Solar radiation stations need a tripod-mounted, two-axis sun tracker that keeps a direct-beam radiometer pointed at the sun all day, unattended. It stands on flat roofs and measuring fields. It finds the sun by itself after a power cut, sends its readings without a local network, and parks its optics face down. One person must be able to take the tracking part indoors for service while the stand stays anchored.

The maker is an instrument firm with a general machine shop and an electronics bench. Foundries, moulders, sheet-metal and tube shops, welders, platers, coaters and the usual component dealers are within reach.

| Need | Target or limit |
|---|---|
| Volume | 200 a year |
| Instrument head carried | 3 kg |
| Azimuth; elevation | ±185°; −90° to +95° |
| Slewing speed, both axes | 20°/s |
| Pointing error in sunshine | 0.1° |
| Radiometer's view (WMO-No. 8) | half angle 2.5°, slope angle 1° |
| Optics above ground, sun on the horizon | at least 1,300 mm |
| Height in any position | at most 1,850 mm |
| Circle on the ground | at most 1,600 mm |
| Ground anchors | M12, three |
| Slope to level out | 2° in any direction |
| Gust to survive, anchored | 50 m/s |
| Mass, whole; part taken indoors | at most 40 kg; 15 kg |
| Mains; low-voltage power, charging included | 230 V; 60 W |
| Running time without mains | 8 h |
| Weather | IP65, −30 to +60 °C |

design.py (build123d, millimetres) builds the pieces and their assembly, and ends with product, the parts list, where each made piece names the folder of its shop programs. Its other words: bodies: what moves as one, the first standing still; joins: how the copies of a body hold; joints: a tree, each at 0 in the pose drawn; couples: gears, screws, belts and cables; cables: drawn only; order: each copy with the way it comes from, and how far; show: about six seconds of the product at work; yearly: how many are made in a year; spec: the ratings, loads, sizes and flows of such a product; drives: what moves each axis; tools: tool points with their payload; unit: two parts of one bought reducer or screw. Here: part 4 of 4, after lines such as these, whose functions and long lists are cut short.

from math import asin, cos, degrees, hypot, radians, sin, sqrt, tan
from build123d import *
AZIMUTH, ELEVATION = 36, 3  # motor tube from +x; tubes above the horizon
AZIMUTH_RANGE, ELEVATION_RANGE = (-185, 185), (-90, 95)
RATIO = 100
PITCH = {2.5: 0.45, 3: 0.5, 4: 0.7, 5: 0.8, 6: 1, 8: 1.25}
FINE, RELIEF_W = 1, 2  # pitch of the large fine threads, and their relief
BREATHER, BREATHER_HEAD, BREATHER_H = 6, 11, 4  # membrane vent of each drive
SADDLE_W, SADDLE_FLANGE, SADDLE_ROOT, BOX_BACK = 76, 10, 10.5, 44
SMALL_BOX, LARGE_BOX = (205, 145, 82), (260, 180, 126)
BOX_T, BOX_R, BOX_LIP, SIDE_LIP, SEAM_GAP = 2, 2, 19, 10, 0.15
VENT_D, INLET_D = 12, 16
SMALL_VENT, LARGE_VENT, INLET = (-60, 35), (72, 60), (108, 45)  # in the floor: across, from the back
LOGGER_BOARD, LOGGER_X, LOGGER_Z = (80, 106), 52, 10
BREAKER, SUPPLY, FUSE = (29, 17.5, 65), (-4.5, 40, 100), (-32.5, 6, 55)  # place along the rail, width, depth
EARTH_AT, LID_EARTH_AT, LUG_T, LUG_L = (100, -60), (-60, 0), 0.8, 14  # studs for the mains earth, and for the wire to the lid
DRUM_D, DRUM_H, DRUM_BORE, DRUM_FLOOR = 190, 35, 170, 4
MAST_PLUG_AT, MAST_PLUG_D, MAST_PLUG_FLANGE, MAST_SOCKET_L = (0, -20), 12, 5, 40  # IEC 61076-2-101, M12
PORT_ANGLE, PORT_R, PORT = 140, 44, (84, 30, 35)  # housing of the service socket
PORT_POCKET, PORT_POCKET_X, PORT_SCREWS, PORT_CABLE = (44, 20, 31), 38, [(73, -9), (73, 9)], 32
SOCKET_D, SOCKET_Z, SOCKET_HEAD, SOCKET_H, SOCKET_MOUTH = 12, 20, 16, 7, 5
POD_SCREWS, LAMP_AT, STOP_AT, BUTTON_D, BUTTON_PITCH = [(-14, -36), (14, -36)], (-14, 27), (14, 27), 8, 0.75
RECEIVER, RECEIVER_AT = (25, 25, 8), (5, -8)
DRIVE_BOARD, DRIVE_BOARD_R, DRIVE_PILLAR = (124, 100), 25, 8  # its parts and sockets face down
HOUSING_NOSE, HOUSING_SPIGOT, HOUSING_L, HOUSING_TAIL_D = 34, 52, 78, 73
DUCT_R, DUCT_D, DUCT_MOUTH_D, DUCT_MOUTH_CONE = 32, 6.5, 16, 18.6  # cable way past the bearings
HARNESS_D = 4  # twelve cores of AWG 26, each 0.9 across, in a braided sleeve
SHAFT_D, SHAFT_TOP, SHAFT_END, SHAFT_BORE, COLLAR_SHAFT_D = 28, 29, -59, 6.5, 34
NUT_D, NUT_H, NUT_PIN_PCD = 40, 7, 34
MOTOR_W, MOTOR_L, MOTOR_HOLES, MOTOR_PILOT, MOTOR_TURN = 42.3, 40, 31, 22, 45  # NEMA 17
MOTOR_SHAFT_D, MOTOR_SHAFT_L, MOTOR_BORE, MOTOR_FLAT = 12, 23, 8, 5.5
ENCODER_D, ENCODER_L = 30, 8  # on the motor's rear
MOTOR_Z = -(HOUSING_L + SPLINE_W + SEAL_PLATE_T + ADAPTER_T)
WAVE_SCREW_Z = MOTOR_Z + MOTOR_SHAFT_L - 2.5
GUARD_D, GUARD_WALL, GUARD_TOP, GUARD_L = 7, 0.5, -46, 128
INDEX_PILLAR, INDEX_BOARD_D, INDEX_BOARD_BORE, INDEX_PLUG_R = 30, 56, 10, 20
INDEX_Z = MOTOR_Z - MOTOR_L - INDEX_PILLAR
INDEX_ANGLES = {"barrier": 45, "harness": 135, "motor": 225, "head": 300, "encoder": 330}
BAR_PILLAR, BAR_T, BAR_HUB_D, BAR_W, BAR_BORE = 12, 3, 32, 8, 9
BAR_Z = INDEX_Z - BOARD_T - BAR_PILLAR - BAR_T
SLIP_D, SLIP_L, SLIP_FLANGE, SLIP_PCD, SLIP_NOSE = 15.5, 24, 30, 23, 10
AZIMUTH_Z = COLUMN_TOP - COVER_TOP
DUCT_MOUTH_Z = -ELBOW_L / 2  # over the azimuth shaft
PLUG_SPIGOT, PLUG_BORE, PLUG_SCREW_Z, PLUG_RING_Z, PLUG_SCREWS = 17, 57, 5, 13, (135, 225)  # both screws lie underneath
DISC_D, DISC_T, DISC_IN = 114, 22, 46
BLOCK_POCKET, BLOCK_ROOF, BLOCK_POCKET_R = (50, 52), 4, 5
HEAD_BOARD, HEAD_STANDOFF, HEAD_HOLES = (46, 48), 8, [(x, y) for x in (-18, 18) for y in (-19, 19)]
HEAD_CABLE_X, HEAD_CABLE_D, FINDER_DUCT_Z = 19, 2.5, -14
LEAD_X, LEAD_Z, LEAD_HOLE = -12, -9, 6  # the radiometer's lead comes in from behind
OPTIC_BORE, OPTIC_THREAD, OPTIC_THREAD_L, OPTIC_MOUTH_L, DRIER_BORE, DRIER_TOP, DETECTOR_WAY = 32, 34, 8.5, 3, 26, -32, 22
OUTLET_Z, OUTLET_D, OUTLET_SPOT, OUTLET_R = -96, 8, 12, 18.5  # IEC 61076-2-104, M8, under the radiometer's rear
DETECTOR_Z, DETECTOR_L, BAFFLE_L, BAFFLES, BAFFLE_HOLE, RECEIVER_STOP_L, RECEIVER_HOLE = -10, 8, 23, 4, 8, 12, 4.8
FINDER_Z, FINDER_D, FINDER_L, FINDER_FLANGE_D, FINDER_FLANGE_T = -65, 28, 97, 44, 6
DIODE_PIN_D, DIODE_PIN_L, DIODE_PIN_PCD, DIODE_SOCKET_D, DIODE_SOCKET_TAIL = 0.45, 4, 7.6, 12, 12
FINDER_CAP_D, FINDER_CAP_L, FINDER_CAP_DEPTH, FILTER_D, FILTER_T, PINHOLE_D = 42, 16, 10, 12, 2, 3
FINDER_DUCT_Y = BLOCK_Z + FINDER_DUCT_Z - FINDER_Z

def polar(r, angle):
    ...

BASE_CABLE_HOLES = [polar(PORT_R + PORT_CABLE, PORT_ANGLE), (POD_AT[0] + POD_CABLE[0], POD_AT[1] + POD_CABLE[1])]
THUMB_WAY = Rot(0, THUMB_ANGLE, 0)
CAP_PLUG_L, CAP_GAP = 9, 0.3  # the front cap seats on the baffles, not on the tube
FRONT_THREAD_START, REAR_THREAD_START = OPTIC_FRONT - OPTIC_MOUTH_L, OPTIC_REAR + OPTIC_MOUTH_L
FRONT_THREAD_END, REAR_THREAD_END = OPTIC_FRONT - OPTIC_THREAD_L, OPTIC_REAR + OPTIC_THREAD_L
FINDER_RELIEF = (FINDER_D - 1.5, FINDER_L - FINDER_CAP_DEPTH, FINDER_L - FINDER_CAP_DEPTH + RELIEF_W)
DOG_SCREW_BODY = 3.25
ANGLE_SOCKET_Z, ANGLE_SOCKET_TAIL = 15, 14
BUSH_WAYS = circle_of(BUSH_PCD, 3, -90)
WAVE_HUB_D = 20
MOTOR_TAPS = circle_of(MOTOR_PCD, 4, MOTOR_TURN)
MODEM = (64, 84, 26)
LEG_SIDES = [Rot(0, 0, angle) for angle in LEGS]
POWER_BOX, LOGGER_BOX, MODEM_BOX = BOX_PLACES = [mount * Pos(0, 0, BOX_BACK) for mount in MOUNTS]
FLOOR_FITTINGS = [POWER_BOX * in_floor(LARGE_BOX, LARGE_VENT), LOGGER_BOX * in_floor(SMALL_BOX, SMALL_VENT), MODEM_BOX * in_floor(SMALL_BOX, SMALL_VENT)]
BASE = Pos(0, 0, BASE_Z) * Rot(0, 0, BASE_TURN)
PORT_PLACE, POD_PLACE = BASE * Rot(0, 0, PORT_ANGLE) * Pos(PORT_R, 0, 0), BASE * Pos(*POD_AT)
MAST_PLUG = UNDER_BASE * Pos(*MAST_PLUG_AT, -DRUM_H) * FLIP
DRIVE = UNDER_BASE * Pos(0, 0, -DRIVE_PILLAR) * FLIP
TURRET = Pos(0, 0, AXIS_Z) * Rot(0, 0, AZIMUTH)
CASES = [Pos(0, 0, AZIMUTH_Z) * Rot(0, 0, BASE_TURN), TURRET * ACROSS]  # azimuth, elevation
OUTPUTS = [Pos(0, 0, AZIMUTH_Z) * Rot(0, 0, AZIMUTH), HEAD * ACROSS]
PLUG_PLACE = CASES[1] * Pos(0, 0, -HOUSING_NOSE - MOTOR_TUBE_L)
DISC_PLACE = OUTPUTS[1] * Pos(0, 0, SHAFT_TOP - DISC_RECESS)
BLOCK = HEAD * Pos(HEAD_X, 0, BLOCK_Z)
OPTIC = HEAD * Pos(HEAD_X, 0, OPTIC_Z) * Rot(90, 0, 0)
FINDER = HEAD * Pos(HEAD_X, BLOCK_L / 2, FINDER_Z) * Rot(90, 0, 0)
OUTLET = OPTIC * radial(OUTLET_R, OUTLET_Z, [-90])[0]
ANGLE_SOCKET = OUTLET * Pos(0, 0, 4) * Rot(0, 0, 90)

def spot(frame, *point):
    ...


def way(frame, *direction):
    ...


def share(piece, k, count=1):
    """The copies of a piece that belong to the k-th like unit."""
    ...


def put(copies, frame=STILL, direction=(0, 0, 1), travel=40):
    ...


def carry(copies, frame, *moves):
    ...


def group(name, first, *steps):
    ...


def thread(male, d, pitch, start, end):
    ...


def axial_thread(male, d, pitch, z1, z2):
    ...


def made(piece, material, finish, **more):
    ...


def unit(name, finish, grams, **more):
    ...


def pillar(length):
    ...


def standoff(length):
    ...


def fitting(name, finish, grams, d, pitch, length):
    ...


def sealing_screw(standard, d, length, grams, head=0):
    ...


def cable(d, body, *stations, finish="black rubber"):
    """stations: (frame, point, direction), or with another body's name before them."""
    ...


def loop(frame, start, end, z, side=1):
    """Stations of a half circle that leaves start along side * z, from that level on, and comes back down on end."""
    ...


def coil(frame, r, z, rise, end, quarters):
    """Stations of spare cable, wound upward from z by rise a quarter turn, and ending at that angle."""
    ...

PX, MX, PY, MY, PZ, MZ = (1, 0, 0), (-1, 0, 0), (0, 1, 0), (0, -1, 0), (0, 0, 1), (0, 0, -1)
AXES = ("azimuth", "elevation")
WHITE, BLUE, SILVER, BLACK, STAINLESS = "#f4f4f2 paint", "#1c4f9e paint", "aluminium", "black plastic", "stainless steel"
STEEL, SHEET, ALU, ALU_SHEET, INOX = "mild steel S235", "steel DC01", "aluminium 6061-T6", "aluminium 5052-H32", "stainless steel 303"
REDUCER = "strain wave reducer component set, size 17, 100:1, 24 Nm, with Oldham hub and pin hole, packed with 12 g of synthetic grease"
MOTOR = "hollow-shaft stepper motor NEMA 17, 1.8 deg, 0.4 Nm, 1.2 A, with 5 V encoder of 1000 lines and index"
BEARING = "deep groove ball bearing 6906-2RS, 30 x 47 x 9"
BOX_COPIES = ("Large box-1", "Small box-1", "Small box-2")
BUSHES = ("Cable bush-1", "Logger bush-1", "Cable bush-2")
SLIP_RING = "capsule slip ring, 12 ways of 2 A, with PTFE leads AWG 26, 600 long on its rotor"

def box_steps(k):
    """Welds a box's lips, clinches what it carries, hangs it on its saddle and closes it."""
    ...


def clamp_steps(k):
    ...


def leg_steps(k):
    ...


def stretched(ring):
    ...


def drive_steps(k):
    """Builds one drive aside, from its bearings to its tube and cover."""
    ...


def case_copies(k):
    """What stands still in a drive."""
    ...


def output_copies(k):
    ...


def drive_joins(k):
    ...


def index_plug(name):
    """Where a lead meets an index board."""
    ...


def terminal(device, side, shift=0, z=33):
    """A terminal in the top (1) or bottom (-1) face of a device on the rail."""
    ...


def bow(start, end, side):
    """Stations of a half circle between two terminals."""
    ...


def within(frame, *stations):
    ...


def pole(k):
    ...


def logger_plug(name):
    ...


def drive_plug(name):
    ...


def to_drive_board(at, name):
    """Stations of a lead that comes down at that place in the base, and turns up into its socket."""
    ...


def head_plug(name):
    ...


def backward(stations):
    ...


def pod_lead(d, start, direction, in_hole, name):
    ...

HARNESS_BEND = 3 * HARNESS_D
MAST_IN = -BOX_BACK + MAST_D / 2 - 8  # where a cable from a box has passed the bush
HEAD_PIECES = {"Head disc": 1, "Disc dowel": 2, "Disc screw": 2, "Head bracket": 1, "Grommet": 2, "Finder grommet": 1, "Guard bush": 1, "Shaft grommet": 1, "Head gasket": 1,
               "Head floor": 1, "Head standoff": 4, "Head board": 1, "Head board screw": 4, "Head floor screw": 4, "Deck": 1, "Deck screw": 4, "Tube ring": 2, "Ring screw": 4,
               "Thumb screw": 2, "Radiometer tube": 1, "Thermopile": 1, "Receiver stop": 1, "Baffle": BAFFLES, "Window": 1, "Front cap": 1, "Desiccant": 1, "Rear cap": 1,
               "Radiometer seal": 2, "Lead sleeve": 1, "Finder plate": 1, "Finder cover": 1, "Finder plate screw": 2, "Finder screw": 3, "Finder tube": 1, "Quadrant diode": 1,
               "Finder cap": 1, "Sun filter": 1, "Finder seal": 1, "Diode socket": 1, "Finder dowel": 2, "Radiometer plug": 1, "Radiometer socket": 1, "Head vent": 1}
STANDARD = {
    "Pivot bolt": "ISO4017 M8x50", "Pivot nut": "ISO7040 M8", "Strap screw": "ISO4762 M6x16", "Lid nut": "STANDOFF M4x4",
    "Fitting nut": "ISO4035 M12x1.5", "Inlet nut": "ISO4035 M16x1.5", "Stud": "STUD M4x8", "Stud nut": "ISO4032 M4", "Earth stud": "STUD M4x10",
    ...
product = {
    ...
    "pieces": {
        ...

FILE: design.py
        **made("Lock nut", "steel C45", "blackened steel", threads=axial_thread(False, SHAFT_D, FINE, 0, NUT_H)),
        **made("Radiometer tube", ALU, SILVER,
               threads=axial_thread(False, OPTIC_THREAD, FINE, FRONT_THREAD_START, FRONT_THREAD_END) + axial_thread(False, OPTIC_THREAD, FINE, REAR_THREAD_START, REAR_THREAD_END)
               + [thread(False, OUTLET_D, FINE, (0, -OUTLET_R, OUTLET_Z), (0, -DRIER_BORE / 2, OUTLET_Z))]),
        **made("Front cap", ALU, SILVER, threads=axial_thread(True, OPTIC_THREAD, FINE, -OPTIC_MOUTH_L, -CAP_PLUG_L - CAP_GAP)),
        **made("Rear cap", ALU, SILVER, threads=axial_thread(True, OPTIC_THREAD, FINE, -OPTIC_MOUTH_L, -CAP_PLUG_L)),
        **made("Finder tube", ALU, SILVER, threads=axial_thread(True, FINDER_D, FINE, FINDER_RELIEF[2], FINDER_L)),
        **made("Finder cap", ALU, SILVER, threads=axial_thread(False, FINDER_D, FINE, -FINDER_CAP_DEPTH, -RELIEF_W)),

        **{piece: {"bought": name, **({"material": "silicone"} if name.startswith("ORING") else {"finish": STAINLESS})} for piece, name in STANDARD.items()},
        # Class 12.9: they carry the gear's torque by friction. These, and all screws and set screws inside a drive, get thread locker.
        "Flexspline screw": {"bought": "ISO4762 M5x10", "finish": "blackened steel"}, "Spline screw": {"bought": "ISO4762 M3x20", "finish": "blackened steel"},
        # The O-ring in the head of a self-sealing screw is left out
        "Box screw": sealing_screw("ISO 7380", 5, 10, 2.3), "Lid screw": sealing_screw("ISO 7380", 4, 8, 1.2), "Pod end screw": sealing_screw("ISO 10642", 3, 20, 1.2, 1.86),
        "Vane screw": unit("set screw with dog point ISO 4028 M3 x 4", STAINLESS, 0.2, threads=axial_thread(True, 3, 0.5, 0, -DOG_SCREW_BODY)),
        "Ball washer": unit("spherical washer DIN 6319 C 8.4", STAINLESS, 2.5), "Cone seat": unit("conical seat DIN 6319 D 9.6", STAINLESS, 3.5),
        "Bubble level": unit("circular bubble level 20 x 8, 0.1 degree", "#b9d67a plastic", 4),
        "Box standoff": standoff(LOGGER_Z), "Head standoff": standoff(HEAD_STANDOFF),
        "Thumb screw": fitting("knurled thumb screw DIN 653 M4 x 6", STAINLESS, 6, 4, 0.7, 6),
        "Cable bush": unit("slit EPDM cable bush 16, for one cable of 5", "black rubber", 4, material="rubber EPDM"),
        "Logger bush": unit("slit EPDM cable bush 16, for three cables of 5", "black rubber", 3, material="rubber EPDM"),
        "Grommet": unit("slit silicone grommet 7 x 2.5", "grey rubber", 0.3, material="silicone"),
        "Finder grommet": unit("slit silicone grommet 7 x 2, 13 long", "grey rubber", 0.5, material="silicone"),
        "Shaft grommet": unit("slit silicone grommet 11 x 2.5", "grey rubber", 0.8, material="silicone"),
        "Tube cap": unit("ribbed insert for square tube 30 x 30 x 1.5, 5 deep, UV-stable TPE", "white plastic", 2.5, material="TPE"),
        "Brace plug": unit("EPDM blanking plug 10", "black rubber", 0.6, material="rubber EPDM"),
        "Duct plug": unit("silicone plug 6.5", "grey rubber", 0.4, material="silicone"),
        "Guard bush": unit("slit silicone end bush 6 x 3", "grey rubber", 0.2, material="silicone"),
        "Lead sleeve": unit("slit silicone sleeve 6 x 2.5", "grey rubber", 0.7, material="silicone"),
        "Vent plug": fitting("membrane vent plug M12 x 1.5", "light grey plastic", 3, VENT_D, 1.5, 10),
        "Drive vent": fitting("membrane vent plug M6, IP67", STAINLESS, 2, BREATHER, PITCH[BREATHER], DRUM_FLOOR),
        "Head vent": fitting("membrane vent plug M6, IP67, black", BLACK, 1, BREATHER, PITCH[BREATHER], DRUM_FLOOR),
        "Antenna": fitting("cellular puck antenna, stud M12 x 1.5", "white plastic", 25, VENT_D, 1.5, 10),
        "Mains inlet": fitting("keyed mains inlet 250 V 10 A, L N PE, IP67, M16 x 1.5", BLACK, 20, INLET_D, 1.5, 20),
        "Battery": unit("sealed lead-acid battery 12 V 7 Ah", "dark grey plastic", 2100),
        "Rail": unit("top-hat rail EN 60715 35 x 7.5", "zinc steel", 28),
        "Earth lug": unit("ring terminal M4, 1.5 mm2", "brass", 1),
        "Breaker": unit("circuit breaker 1P+N 230 V C2, for 35 mm rail", "light grey plastic", 110),
        "Power supply": unit("power supply with battery charger, class II, 230 V to 13.8 V 60 W: 2.8 A load, 1.5 A charge, fused battery input, for 35 mm rail", "grey plastic", 300),
        "Fuse terminal": unit("two-level terminal with fuse T4 A, for 35 mm rail", "light grey plastic", 30),
        "Modem": unit("cellular data modem 12 V 2 W, RS485", "dark grey paint", 190),
        "Drive board pillar": pillar(DRIVE_PILLAR), "Index pillar": pillar(INDEX_PILLAR), "Slip ring pillar": pillar(BAR_PILLAR),
        "Mast plug": unit("M12 A-coded panel plug, 4 ways of 4 A, IP67, with its O-ring", STAINLESS, 14,
                          threads=axial_thread(True, MAST_PLUG_D, 1.5, 0, -8) + axial_thread(True, MAST_PLUG_D, FINE, MAST_PLUG_FLANGE, 14)),
        "Mast plug nut": unit("panel nut M12 x 1.5, 15 across", "brass", 2, threads=axial_thread(False, MAST_PLUG_D, 1.5, 0, 2.8)),
        "Mast socket": unit("M12 A-coded cable socket, 4 ways of 4 A, moulded on its cable", BLACK, 15, threads=axial_thread(False, MAST_PLUG_D, FINE, 0, 10)),
        "Service socket": unit("M12 A-coded panel socket, 4 ways, IP67", STAINLESS, 14,
                               threads=axial_thread(True, SOCKET_D, FINE, 0, -8) + axial_thread(False, SOCKET_D, FINE, SOCKET_H, SOCKET_H - SOCKET_MOUTH)),
        "Service cap": fitting("M12 sealing cap, IP67", BLACK, 2, SOCKET_D, FINE, SOCKET_MOUTH - 0.5),
        "Radiometer plug": unit("M8 panel plug, 3 ways, IP67, with its O-ring", STAINLESS, 4, threads=axial_thread(True, OUTLET_D, FINE, 0, -5) + axial_thread(True, OUTLET_D, FINE, 3, 11)),
        "Radiometer socket": unit("M8 angled cable socket, 3 ways, IP67, moulded on its lead", "light grey plastic", 5, threads=axial_thread(False, OUTLET_D, FINE, 0, 7)),
        "Diode socket": unit("angled TO-8 socket, moulded in silicone on its lead", "grey rubber", 2, material="silicone"),
        "Run lamp": fitting("green LED panel lamp 5 V 10 mA, IP67, M8 x 0.75", "#2f8f4a plastic", 4, BUTTON_D, BUTTON_PITCH, 13),
        "Stop button": fitting("latching stop push switch 24 V 1 A, normally closed, IP67, M8 x 0.75", "#a8262a plastic", 5, BUTTON_D, BUTTON_PITCH, 13),
        "Button nut": unit("panel nut M8 x 0.75, 10 across", "brass", 0.6, threads=axial_thread(False, BUTTON_D, BUTTON_PITCH, 0, 2)),
        "Satellite receiver": unit("GNSS receiver module with patch antenna, 5 V 0.2 W", "beige plastic", 12),
        "Bearing inner ring": unit(BEARING, "steel", 15, material="bearing steel 100Cr6"),
        "Bearing outer ring": unit(BEARING, "steel", 33, material="bearing steel 100Cr6"),
        "Lip seal": unit("radial shaft seal 28 x 40 x 7 FKM", "brown rubber", 7, material="rubber FKM"),
        "V-ring": unit("V-ring seal VA-28", "black rubber", 2, material="rubber FKM"),
        "Input seal": unit("radial shaft seal 12 x 19 x 5 NBR, for low temperatures", "black rubber", 1.5, material="rubber NBR"),
        "Guard seal": unit("V-ring seal VA-7", "black rubber", 0.2, material="rubber NBR"),
        "Gear seal": {"bought": "ORING 46x1", "material": "rubber NBR"},
        "Index pin": unit("ground pin 3 m6 x 95, both ends chamfered", STAINLESS, 5.3, material="stainless steel 304"),
        "Flexspline": unit(REDUCER, "steel", 28),
        "Circular spline": unit(REDUCER, "blackened steel", 66),
        "Wave generator": unit(REDUCER, "steel", 56, threads=[thread(False, 3, 0.5, (WAVE_HUB_D / 2, 0, WAVE_SCREW_Z), (MOTOR_SHAFT_D / 2, 0, WAVE_SCREW_Z))]),
        "Motor stator": unit(MOTOR, "black paint", 245, threads=[thread(False, 3, 0.5, (x, y, z), (x, y, z + depth)) for x, y in MOTOR_TAPS for z, depth in ((0, -7), (-MOTOR_L, 7))]),
        "Motor rotor": unit(MOTOR, "steel", 65),
        "Light barrier": unit("slotted photo-interrupter ITR9608, 5 V 15 mA", BLACK, 1),
        "Slip ring case": unit(SLIP_RING, BLACK, 12),
        "Slip ring rotor": unit(SLIP_RING, BLACK, 6),
        "Thermopile": unit("black thermopile detector 20 x 8, 8 uV per W/m2", "black paint", 10),
        "Window": unit("fused silica window 22 x 2", "clear", 1.7, material="glass"),
        "Desiccant": unit("silica gel cartridge 16 x 60", "orange plastic", 9),
        "Quadrant diode": unit("four-quadrant silicon photodiode, TO-8 with index tab", "steel", 3),
        "Sun filter": unit("neutral density filter 12 x 2, 1%", "grey glass", 1, material="glass"),
    },
    "bodies": {
        "frame": ["Mast-1"],
        "turret": [*output_copies(0), "Slip ring rotor-1", "Elbow saddle-1", "Elbow dowel-1", "Elbow cap-1", *share("Elbow screw", 0, 4), *case_copies(1),
                   *[f"Index board screw-{n}" for n in range(3, 7)], "Motor tube-1", "End plug-1", "Plug seal-1", *share("Plug screw", 0, 2), "End ring-1",
                   "Stop pin-1", "Drive vent-2", "V-ring-1", "Cable pipe-1", "Lower pipe seal-1", "Upper pipe seal-1"],
        "head": [*output_copies(1), *[copy for piece, count in HEAD_PIECES.items() for copy in share(piece, 0, count)]],
        **{f"{axis} rotor": [f"{piece}-{k + 1}" for piece in ("Motor rotor", "Wave generator", "Wave generator screw")] for k, axis in enumerate(AXES)},
    },
    "joins": [
        *[[plate, "Mast-1", "weld"] for plate in ("Mast plate-1", "Leg collar-1", "Hub plate-1")],  # MAG fillets
        *[[clevis, seat, "weld"] for k in range(3) for clevis, seat in zip(share("Clevis", k, 3), ("Leg collar-1", "Hub plate-1", f"Leg-{k + 1}"))],
        *[[f"Leg sleeve-{n}", f"Leg-{n}", "weld"] for n in (1, 2, 3)],
        *[[spacer, f"{strut}-{k + 1}", "weld"] for k in range(3) for spacer, strut in zip(share("Pivot spacer", k, 4), ("Leg", "Brace", "Brace", "Leg"))],  # TIG, dressed flush
        *[[cap, f"{strut}-{k + 1}", "press"] for k in range(3) for cap, strut in zip(share("Tube cap", k, 4), ("Leg", "Leg", "Brace", "Brace"))],
        *[[f"Brace plug-{n}", f"Brace-{n}", "press"] for n in (1, 2, 3)],
        *[[lip, "Large box-1", "weld"] for lip in share("Large side lip", 0, 2)],  # TIG, tight, and dressed flush
        *[[lip, f"Small box-{k + 1}", "weld"] for k in range(2) for lip in share("Small side lip", k, 2)],
        *[[f"{half}-{n}", "Mast-1", "clamp"] for n in (1, 2, 3) for half in ("Box saddle", "Mast strap")],
        *[[nut, box, "press"] for k, box in enumerate(BOX_COPIES) for nut in share("Lid nut", k, 6)],
        *[[stud, "Large box-1", "press"] for stud in share("Stud", 0, 4) + share("Earth stud", 0, 2)], ["Earth stud-3", "Large lid-1", "press"],
        *[[copy, f"Small box-{k + 1}", "press"] for k in range(2) for copy in share("Box standoff", k, 4)],
        *[[copy, "Head floor-1", "press"] for copy in share("Head standoff", 0, 4)],

        *[[bush, wall, "press"] for k, bush in enumerate(BUSHES) for wall in (BOX_COPIES[k], f"Box saddle-{k + 1}", "Mast-1")],
        *[[device, "Rail-1", "snap"] for device in ("Breaker-1", "Power supply-1", "Fuse terminal-1")],
        ["Large gasket-1", "Large box-1", "glue"], ["Small gasket-1", "Small box-1", "glue"], ["Small gasket-2", "Small box-2", "glue"],
        ["Socket gasket-1", "Base plate-1", "glue"], ["Pod gasket-1", "Base plate-1", "glue"], ["Head gasket-1", "Head floor-1", "glue"],  # all foam is self-adhesive
        ["Bubble level-1", "Base plate-1", "glue"], ["Satellite receiver-1", "Base plate-1", "glue"],
        *drive_joins(0), *drive_joins(1),
        ["Slip ring rotor-1", "Guard tube-1", "glue"],  # with soft silicone, which lets go when the slip ring is changed
        ["Elbow dowel-1", "Elbow saddle-1", "press"], ["Stop pin-1", "End ring-1", "press"], ["V-ring-1", "Output shaft-1", "press"],
        *[[half, "Bearing housing-2", "clamp"] for half in ("Elbow saddle-1", "Elbow cap-1")],
        *[[pin, "Head disc-1", "press"] for pin in share("Disc dowel", 0, 2)],
        ["Grommet-1", "Head disc-1", "press"], ["Grommet-2", "Head bracket-1", "press"], ["Finder grommet-1", "Head bracket-1", "press"],
        ["Duct plug-1", "Bearing housing-1", "press"], *[[pin, "Finder plate-1", "press"] for pin in share("Finder dowel", 0, 2)],
        ["Shaft grommet-1", "Output shaft-2", "press"], ["Guard bush-1", "Guard tube-2", "press"], ["Lead sleeve-1", "Head bracket-1", "press"],
        ["Diode socket-1", "Finder plate-1", "press"], ["Desiccant-1", "Rear cap-1", "press"],
        ["Thermopile-1", "Receiver stop-1", "glue"],  # against its shoulder, with epoxy that conducts heat
        ["Quadrant diode-1", "Finder tube-1", "glue"], ["Sun filter-1", "Finder cap-1", "glue"], ["Window-1", "Front cap-1", "glue"],  # with silicone, all round: it seals the tubes
    ],
    "joints": [
        {"name": "azimuth", "type": "hinge", "on": "frame", "moves": "turret", "at": [0, 0, AZIMUTH_Z], "axis": [0, 0, 1], "range": list(AZIMUTH_RANGE)},
        {"name": "elevation", "type": "hinge", "on": "turret", "moves": "head", "at": spot(CASES[1], 0, 0, 0), "axis": way(CASES[1], *PZ), "range": [end - ELEVATION for end in ELEVATION_RANGE]},
        *[{"name": f"{axis} motor", "type": "hinge", "on": on, "moves": f"{axis} rotor", "at": spot(case, 0, 0, MOTOR_Z), "axis": way(case, *PZ)} for axis, on, case in zip(AXES, ("frame", "turret"), CASES)],
    ],
    "couples": [{"follows": f"{axis} motor", "drive": axis, "ratio": -RATIO, "between": [f"Wave generator-{k + 1}", f"Flexspline-{k + 1}"], "unit": True} for k, axis in enumerate(AXES)],
    # 0.2 Nm at 333 rpm and 0.33 Nm at a creep, less 0.015 Nm for the seals on the motor's shaft, through 100:1 at an efficiency of 0.65 (greased, at half its rating).
    # Between moves the motors are off: their detent holds the gear, and the encoders go on counting.
    "drives": [{"joint": axis, "by": [f"Motor stator-{k + 1}", f"Motor rotor-{k + 1}"], "rated": 12, "peak": 20, "speed": 20} for k, axis in enumerate(AXES)],
    "tools": [{"on": "Head bracket-1", "at": spot(OPTIC, 0, 0, 0), "payload_kg": 3}],
    # Supply rails
    #   230 V AC, 0.5 A: inlet, breaker, power supply; the earth wire ends on its own stud, and a second wire earths the lid.
    #   13.8 V, 1.5 A (0.2 C): the supply's charger, which floats the battery.
    #   12 V, 2.8 A and the battery behind it, 4 A fuse: to the logger board, and from there to the modem (0.2 A) and the drive board.
    #   12 V motors, 2.5 A peak: on the drive board, through relay K1, whose coil is fed through the stop button. The controller reads this rail.
    #   5 V, 0.5 A: a converter on the drive board, for its logic, the receiver, the encoders, the light barriers and the head board.
    # Loads
    #   Azimuth motor, encoder and light barrier: driver A1 and four inputs of the drive board, by the index lead and index board 1.
    #   Elevation motor, encoder and light barrier: driver A2 and four inputs, by the slip ring, the harness and index board 2.
    #   Thermopile (by its M8 plug) and quadrant diode: the head board's converters, by the head cable, the harness and the slip ring (I2C).
    #   Stop button, run lamp and receiver: a socket each on the drive board, of two, three and four ways. Service socket: RS485 alone. No brakes, no fan.
    # The harness is the slip ring's own rotor lead, and has no joint. Its contacts are crimped on and staggered in a sleeve; a cord draws them through the duct as
    # the elevation drive is laid in its saddle, and they are then clicked into their keyed housing (JST PHD, 12 ways of 3 A) at the open end of the motor tube.
    # Every other lead is threaded with its plugs on: JST SH (5.7 across corners) in the head and the guard tube, JST GH (8.6) through the base plate, and the grommets are slit.
    "cables": [
        cable(4, "frame", (POWER_BOX, (INLET[0], 20 - LARGE_BOX[1] / 2, INLET[1]), PY), (POWER_BOX, terminal(BREAKER, -1), PY)),
        cable(2.5, "frame", *within(POWER_BOX, ((INLET[0] - 5, 20 - LARGE_BOX[1] / 2, INLET[1] - 2), PY), ((92, -59, 38), (-1, 0, -0.4)), ((72, EARTH_AT[1], 18), MZ),
                                    ((EARTH_AT[0] - LUG_L, EARTH_AT[1], BOX_T + 2), PX)), finish="green and yellow plastic"),
        cable(2.5, "frame", *[(POWER_BOX, (LID_EARTH_AT[0], LID_EARTH_AT[1] + y, z), direction) for y, z, direction in (
            (LUG_L, BOX_T + 2, PY), (35, 25, PZ), (12, 48, MY), (-5, 65, PZ), (12, 82, PY), (35, 105, PZ), (LUG_L, LARGE_BOX[2], MY))], finish="green and yellow plastic"),
        cable(4, "frame", *bow(terminal(BREAKER, 1), terminal(SUPPLY, 1, 5), 1)),
        cable(4, "frame", *bow(terminal(SUPPLY, -1), terminal(FUSE, -1), -1)),
        cable(2.5, "frame", *within(POWER_BOX, (terminal(SUPPLY, -1, -10, 90), MY), ((67, -53, 102), (-0.3, 0, 1)), ((50, -45, 115), (-0.8, 0.6, 0)), (pole(0), MZ)), finish="red plastic"),
        cable(2.5, "frame", *within(POWER_BOX, (terminal(SUPPLY, -1, 0, 90), MY), ((76, -60, 102), (-0.4, -0.4, 0.8)), ((50, -72, 115), (-1, -0.3, 0)), (pole(1), MZ))),
        cable(5, "frame", *within(POWER_BOX, (terminal(FUSE, 1), PY), ((31, 68, 35), MX), ((8, 45, 35), (-0.2, -1, 0)), ((3, 22, 30), (-0.2, -1, -0.4)), ((0, 0, 3), MZ), ((0, 0, MAST_IN), MZ),
                                  ((0, 25, -BOX_BACK), PY)),
              (LOGGER_BOX, (0, -29, -BOX_BACK), PY), (LOGGER_BOX, (*BUSH_WAYS[0], MAST_IN), PZ), *loop(LOGGER_BOX, (*BUSH_WAYS[0], 3), logger_plug("supply"), 28)),
        cable(5, "frame", *backward(loop(LOGGER_BOX, (*BUSH_WAYS[1], 3), logger_plug("tracker"), 34)), (LOGGER_BOX, (*BUSH_WAYS[1], MAST_IN), MZ), (LOGGER_BOX, (8, 28, -BOX_BACK), PY),
              (BASE, (*polar(20, 160), -225), PZ), *coil(BASE, 20, -200, 10, -160, 8), (MAST_PLUG, (0, 0, MAST_PLUG_FLANGE + MAST_SOCKET_L), MZ)),  # slack to lift the tracker and unplug it
        cable(4, "frame", (MAST_PLUG, (0, 0, -8), MZ), *within(DRIVE, ((0, 33, 6.5), PY), ((-22, 68, 16), (-1, 0.4, 0.25))), *coil(DRIVE, 76, 20.5, 0, 45, 3),
              *within(DRIVE, ((20, 60, 20.5), (-1, -0.3, 0)), ((-14, 46, 18), (-1, -0.3, 0)), (drive_plug("mast"), MZ))),  # slack to lay the drum aside
        cable(5, "frame", *backward(loop(LOGGER_BOX, (*BUSH_WAYS[2], 3), logger_plug("modem"), 40)), (LOGGER_BOX, (*BUSH_WAYS[2], MAST_IN), MZ), (LOGGER_BOX, (-3, 30, -BOX_BACK), PY),
              (MODEM_BOX, (0, 0, MAST_IN), PZ), (MODEM_BOX, (0, 0, 4), PZ), (MODEM_BOX, (LOGGER_X - MODEM[0] / 2, 0, 25), PX)),
        cable(3, "frame", (FLOOR_FITTINGS[2], (0, 0, -10), MZ), (MODEM_BOX, (-30, -30, 30), PX), (MODEM_BOX, (LOGGER_X - MODEM[0] / 2, -30, 25), PX)),
        cable(3, "frame", (PORT_PLACE, (PORT[0] - 8, 0, SOCKET_Z), MX), (PORT_PLACE, (PORT_CABLE + 14, 0, SOCKET_Z), MX), (PORT_PLACE, (PORT_CABLE, 0, SOCKET_Z - 14), MZ),
              *to_drive_board(BASE_CABLE_HOLES[0], "port")),
        pod_lead(3, (LAMP_AT[0], LAMP_AT[1] - BUTTON_D / 2, 8), MY, (-1, 2), "lamp"),
        pod_lead(2.5, (STOP_AT[0] - BUTTON_D / 2, STOP_AT[1], 8), (-0.8, -0.6, 0), (2, 0.5), "stop"),
        pod_lead(2.5, (RECEIVER_AT[0] - RECEIVER[0] / 2, -2, 6), (-0.8, 0.6, 0), (-1, -1.5), "receiver"),
        *[cable(3, body, (case, (*polar(17.5, INDEX_ANGLES["motor"]), MOTOR_Z - MOTOR_L), MZ), (case, index_plug("motor"), MZ)) for body, case in zip(("frame", "turret"), CASES)],
        *[cable(1.5, body, (case, (*polar(ENCODER_D / 2, INDEX_ANGLES["encoder"]), MOTOR_Z - MOTOR_L - ENCODER_L / 2), (*polar(1, INDEX_ANGLES["encoder"]), 0)),
                (case, (*polar(INDEX_PLUG_R + 1, INDEX_ANGLES["encoder"]), MOTOR_Z - MOTOR_L - ENCODER_L - 2), MZ), (case, index_plug("encoder"), MZ)) for body, case in zip(("frame", "turret"), CASES)],
        cable(HARNESS_D, "frame", (CASES[0], index_plug("harness"), MZ), *to_drive_board(index_plug("harness"), "azimuth")),
        cable(HARNESS_D, "frame", (CASES[0], (0, 0, BAR_Z - SLIP_L), MZ), *to_drive_board((0, 0), "slip ring")),
        cable(HARNESS_D, "turret", (OUTPUTS[0], (0, 0, BAR_Z + SLIP_NOSE), PZ), (TURRET, (0, 0, 0.5 - DUCT_R - HARNESS_BEND), PZ), (CASES[1], (0.5 - DUCT_R, 0, DUCT_MOUTH_Z - HARNESS_BEND), MZ),
              *[(CASES[1], (-DUCT_R - 0.7, 0, z), MZ) for z in (-HOUSING_L, MOTOR_Z)], (CASES[1], (*polar(DUCT_R + 0.7, 195), INDEX_Z), MZ),
              *coil(CASES[1], 26, INDEX_Z - 20, -1, 75, 2), (CASES[1], index_plug("harness"), PZ)),  # slack to fit its housing outside the tube
        cable(HEAD_CABLE_D, "turret", *loop(CASES[1], index_plug("head"), (0, 0, GUARD_TOP - GUARD_L), GUARD_TOP - GUARD_L - 2, -1), ("head", DISC_PLACE, (0, 0, DISC_T + 3), PZ),
              *[("head", *station) for station in within(BLOCK, ((HEAD_CABLE_X, 0, 1), MZ), ((HEAD_CABLE_X, 0, -BLOCK_ROOF), MZ), ((HEAD_CABLE_X, -8.5, -12.5), MY), ((8, -20, -10), MX),
                                                         ((-4, -8, -7), PY), ((12, 9, -12.5), PX), (head_plug("cable"), MZ))]),
        # The three leads in the head have slack to plug them in with the floor hanging below.
        cable(1.5, "head", *within(OPTIC, ((0, 0, DETECTOR_Z), MZ), ((0, -10.5, DRIER_TOP - 12), MZ), ((0, -10.5, OUTLET_Z + 8), MZ), ((0, 5 - OUTLET_R, OUTLET_Z), (0, -0.7, -0.7)))),
        cable(HEAD_CABLE_D, "head", (ANGLE_SOCKET, (ANGLE_SOCKET_TAIL, 0, ANGLE_SOCKET_Z), PX),
              *within(BLOCK, ((24, 86, -7), MY), ((12, 73, -8), MX), ((LEAD_X, 52, LEAD_Z), MY), ((LEAD_X, 24, LEAD_Z), MY), ((-19, -8, -12), MY), ((-10, -17, -13), PX),
                      ((-1, -8, -13), PY), ((-7, 9.5, -13), PY), (head_plug("thermopile"), MZ))),

        cable(2, "head", *within(FINDER, ((0, DIODE_SOCKET_TAIL, -8.5), PY), ((0, FINDER_DUCT_Y - 6.5, -8.5), PY), ((0, FINDER_DUCT_Y, -2), PZ)),
              *within(BLOCK, ((0, 24, FINDER_DUCT_Z), MY), ((2, -6, -16), MY), ((9, -13, -16), PX), ((16, -6, -16), PY), ((6, 11, -14.5), PY), (head_plug("quadrant"), MZ))),
    ],
    "order": [
        group("mast", "Mast-1", put("Leg collar-1", travel=450), put("Hub plate-1", direction=MZ), put("Mast plate-1"),
              *[put(share("Clevis", k, 3)[:2], side, PX, 50) for k, side in enumerate(LEG_SIDES)]),
        {"put": ["@mast"]},
        *[step for k in range(3) for step in clamp_steps(k)],
        *[step for k in range(3) for step in box_steps(k)],
        *[step for k in range(3) for step in leg_steps(k)],
        group("tracker", "Base plate-1", put("Bubble level-1", travel=15),
              drive_steps(0), put("Column seal-1", travel=10), put("@azimuth drive", travel=30), put(share("Column screw", 0, 6), direction=MZ, travel=25),
              group("port", "Socket housing-1", put("Service socket-1", PORT_PLACE, PX, 15), put("Service cap-1", PORT_PLACE, PX, 15)), put("Socket gasket-1", travel=10),
              carry("@port", PORT_PLACE, (0, 0, 5), (110, 0, 0)), put(share("Socket housing screw", 0, 2), direction=MZ, travel=25),
              group("pod", "Pod-1", put(["Run lamp-1", "Stop button-1"], travel=20), put(share("Button nut", 0, 2), direction=MZ, travel=20)),
              put(["Pod gasket-1", "Satellite receiver-1"], travel=210), put("@pod", travel=210), put(share("Pod screw", 0, 2), travel=210), put(share("Pod end screw", 0, 2), direction=MZ, travel=25),
              put(share("Drive board pillar", 0, 4), direction=MZ, travel=15), put("Drive board-1", direction=MZ, travel=15), put(share("Drive board screw", 0, 4), direction=MZ, travel=15),
              group("drum", "Drum-1", put(["Mast plug-1", "Drive vent-1"], direction=MZ, travel=15), put(["Mast plug nut-1", "Drum seal-1"], travel=35)),
              put("@drum", direction=MZ), put(share("Drum screw", 0, 6), direction=MZ, travel=45),
              *[step for n in (1, 2, 3) for step in (group(f"post {n}", f"Levelling post-{n}", put(f"Post nut-{2 * n - 1}", travel=25)), put(f"@post {n}", direction=MZ, travel=55))],
              put("V-ring-1", travel=35), put("Elbow saddle-1", travel=35), put(share("Shaft screw", 0, 4), travel=75), put("Elbow dowel-1", travel=55),
              group("pipe", "Cable pipe-1", stretched("Lower pipe seal-1"), stretched("Upper pipe seal-1")), put("@pipe", travel=70),
              drive_steps(1), put("@elevation drive", travel=55), put("Elbow cap-1", travel=55), put(share("Elbow screw", 0, 4), travel=70),
              group("head", "Head bracket-1", put("Head vent-1", BLOCK, MY, 10), put("Grommet-2", BLOCK, PZ, 10),
                    group("disc", "Head disc-1", put(share("Disc dowel", 0, 2), DISC_PLACE, PZ, 10), put("Grommet-1", DISC_PLACE, PZ, 10)),
                    put("@disc", DISC_PLACE, MZ, 12), put(share("Disc screw", 0, 2), DISC_PLACE, MZ, 35),
                    group("finder plate", "Finder plate-1", put(share("Finder dowel", 0, 2), FINDER, PZ, 10), put("Diode socket-1", FINDER, MZ, 15), put("Finder cover-1", FINDER, MZ, 10)),
                    put("@finder plate", FINDER, MZ, 20), put(share("Finder plate screw", 0, 2), FINDER, MZ, 50),
                    carry("Finder grommet-1", BLOCK, (0, -17, 0), (0, 0, -25)), put("Lead sleeve-1", FINDER, MZ, 30)),
              put("@head", DISC_PLACE, PZ, 15), put(share("Shaft screw", 1, 4), DISC_PLACE, PZ, 95),
              # The leads are plugged in at both ends, and only then are the motor tube and the head closed.
              group("plug", "End plug-1", stretched("Plug seal-1"), put("Drive vent-2", PLUG_PLACE, MZ, 15)), put("@plug", PLUG_PLACE, MZ, 25),
              *[put(screw, PLUG_PLACE, (*polar(1, angle), 0), 12) for screw, angle in zip(share("Plug screw", 0, 2), PLUG_SCREWS)],
              group("head floor", "Head floor-1", put(share("Head standoff", 0, 4), BLOCK, MZ, 12), put("Head gasket-1", BLOCK, PZ, 12),
                    put("Head board-1", BLOCK, PZ, 10), put(share("Head board screw", 0, 4), BLOCK, PZ, 12)),
              put("@head floor", BLOCK, MZ, 20), put(share("Head floor screw", 0, 4), BLOCK, MZ, 12),
              group("finder", "Finder tube-1", put("Quadrant diode-1", FINDER, MZ, 20), put("Finder cap-1", FINDER, PZ, 15), put("Sun filter-1", FINDER, PZ, 10)),
              carry("Finder seal-1", FINDER, (0, 0, 12), (0, -50, 0)), carry("@finder", FINDER, (0, 0, 10), (0, -60, 0)), put(share("Finder screw", 0, 3), FINDER, MZ, 25),
              group("deck", "Deck-1", put(share("Tube ring", 0, 2), BLOCK, PZ, 10), put(share("Ring screw", 0, 4), BLOCK, MZ, 12)),
              put("@deck", BLOCK, PZ, 70), put(share("Deck screw", 0, 4), BLOCK, PZ, 70),
              group("radiometer", "Radiometer tube-1", group("detector", "Receiver stop-1", put("Thermopile-1", OPTIC, MZ, 15)),
                    put("@detector", OPTIC, PZ, 120), put("Radiometer plug-1", OUTLET, PZ, 15),
                    *[put(baffle, OPTIC, PZ, 110) for baffle in share("Baffle", 0, BAFFLES)],
                    group("front cap", "Front cap-1", put("Window-1", OPTIC, PZ, 10), stretched("Radiometer seal-1")), put("@front cap", OPTIC, PZ, 15),
                    group("rear cap", "Rear cap-1", put("Desiccant-1", OPTIC, PZ, 15), stretched("Radiometer seal-2")), put("@rear cap", OPTIC, MZ, 70)),
              put("@radiometer", OPTIC, MZ, 180), put(share("Thumb screw", 0, 2), BLOCK * THUMB_WAY, PZ, 12), put("Radiometer socket-1", OUTLET, PZ, 12),
              put("Mast socket-1", direction=MZ, travel=15)),
        put([f"Cone seat-{n}" for n in (1, 3, 5)], travel=10), put([f"Ball washer-{n}" for n in (1, 3, 5)], travel=10), put("@tracker", travel=70),
        *[put([f"{piece}-{n}" for n in (2, 4, 6)], direction=MZ, travel=20) for piece in ("Cone seat", "Ball washer", "Post nut")],
    ],
    "show": [
        {"move": {"elevation": -90, "azimuth": -20}, "seconds": 1},
        {"move": {"elevation": 10, "azimuth": -90}, "seconds": 1.2},
        {"move": {"elevation": 70, "azimuth": 10}, "seconds": 1.6},
        {"move": {"elevation": 8, "azimuth": 110}, "seconds": 1.6},
        {"move": {"elevation": 0, "azimuth": 0}, "seconds": 1},
    ],
    "spec": {"grams": 30000, "volts": 230, "watts": 60, "ip": 65},
}
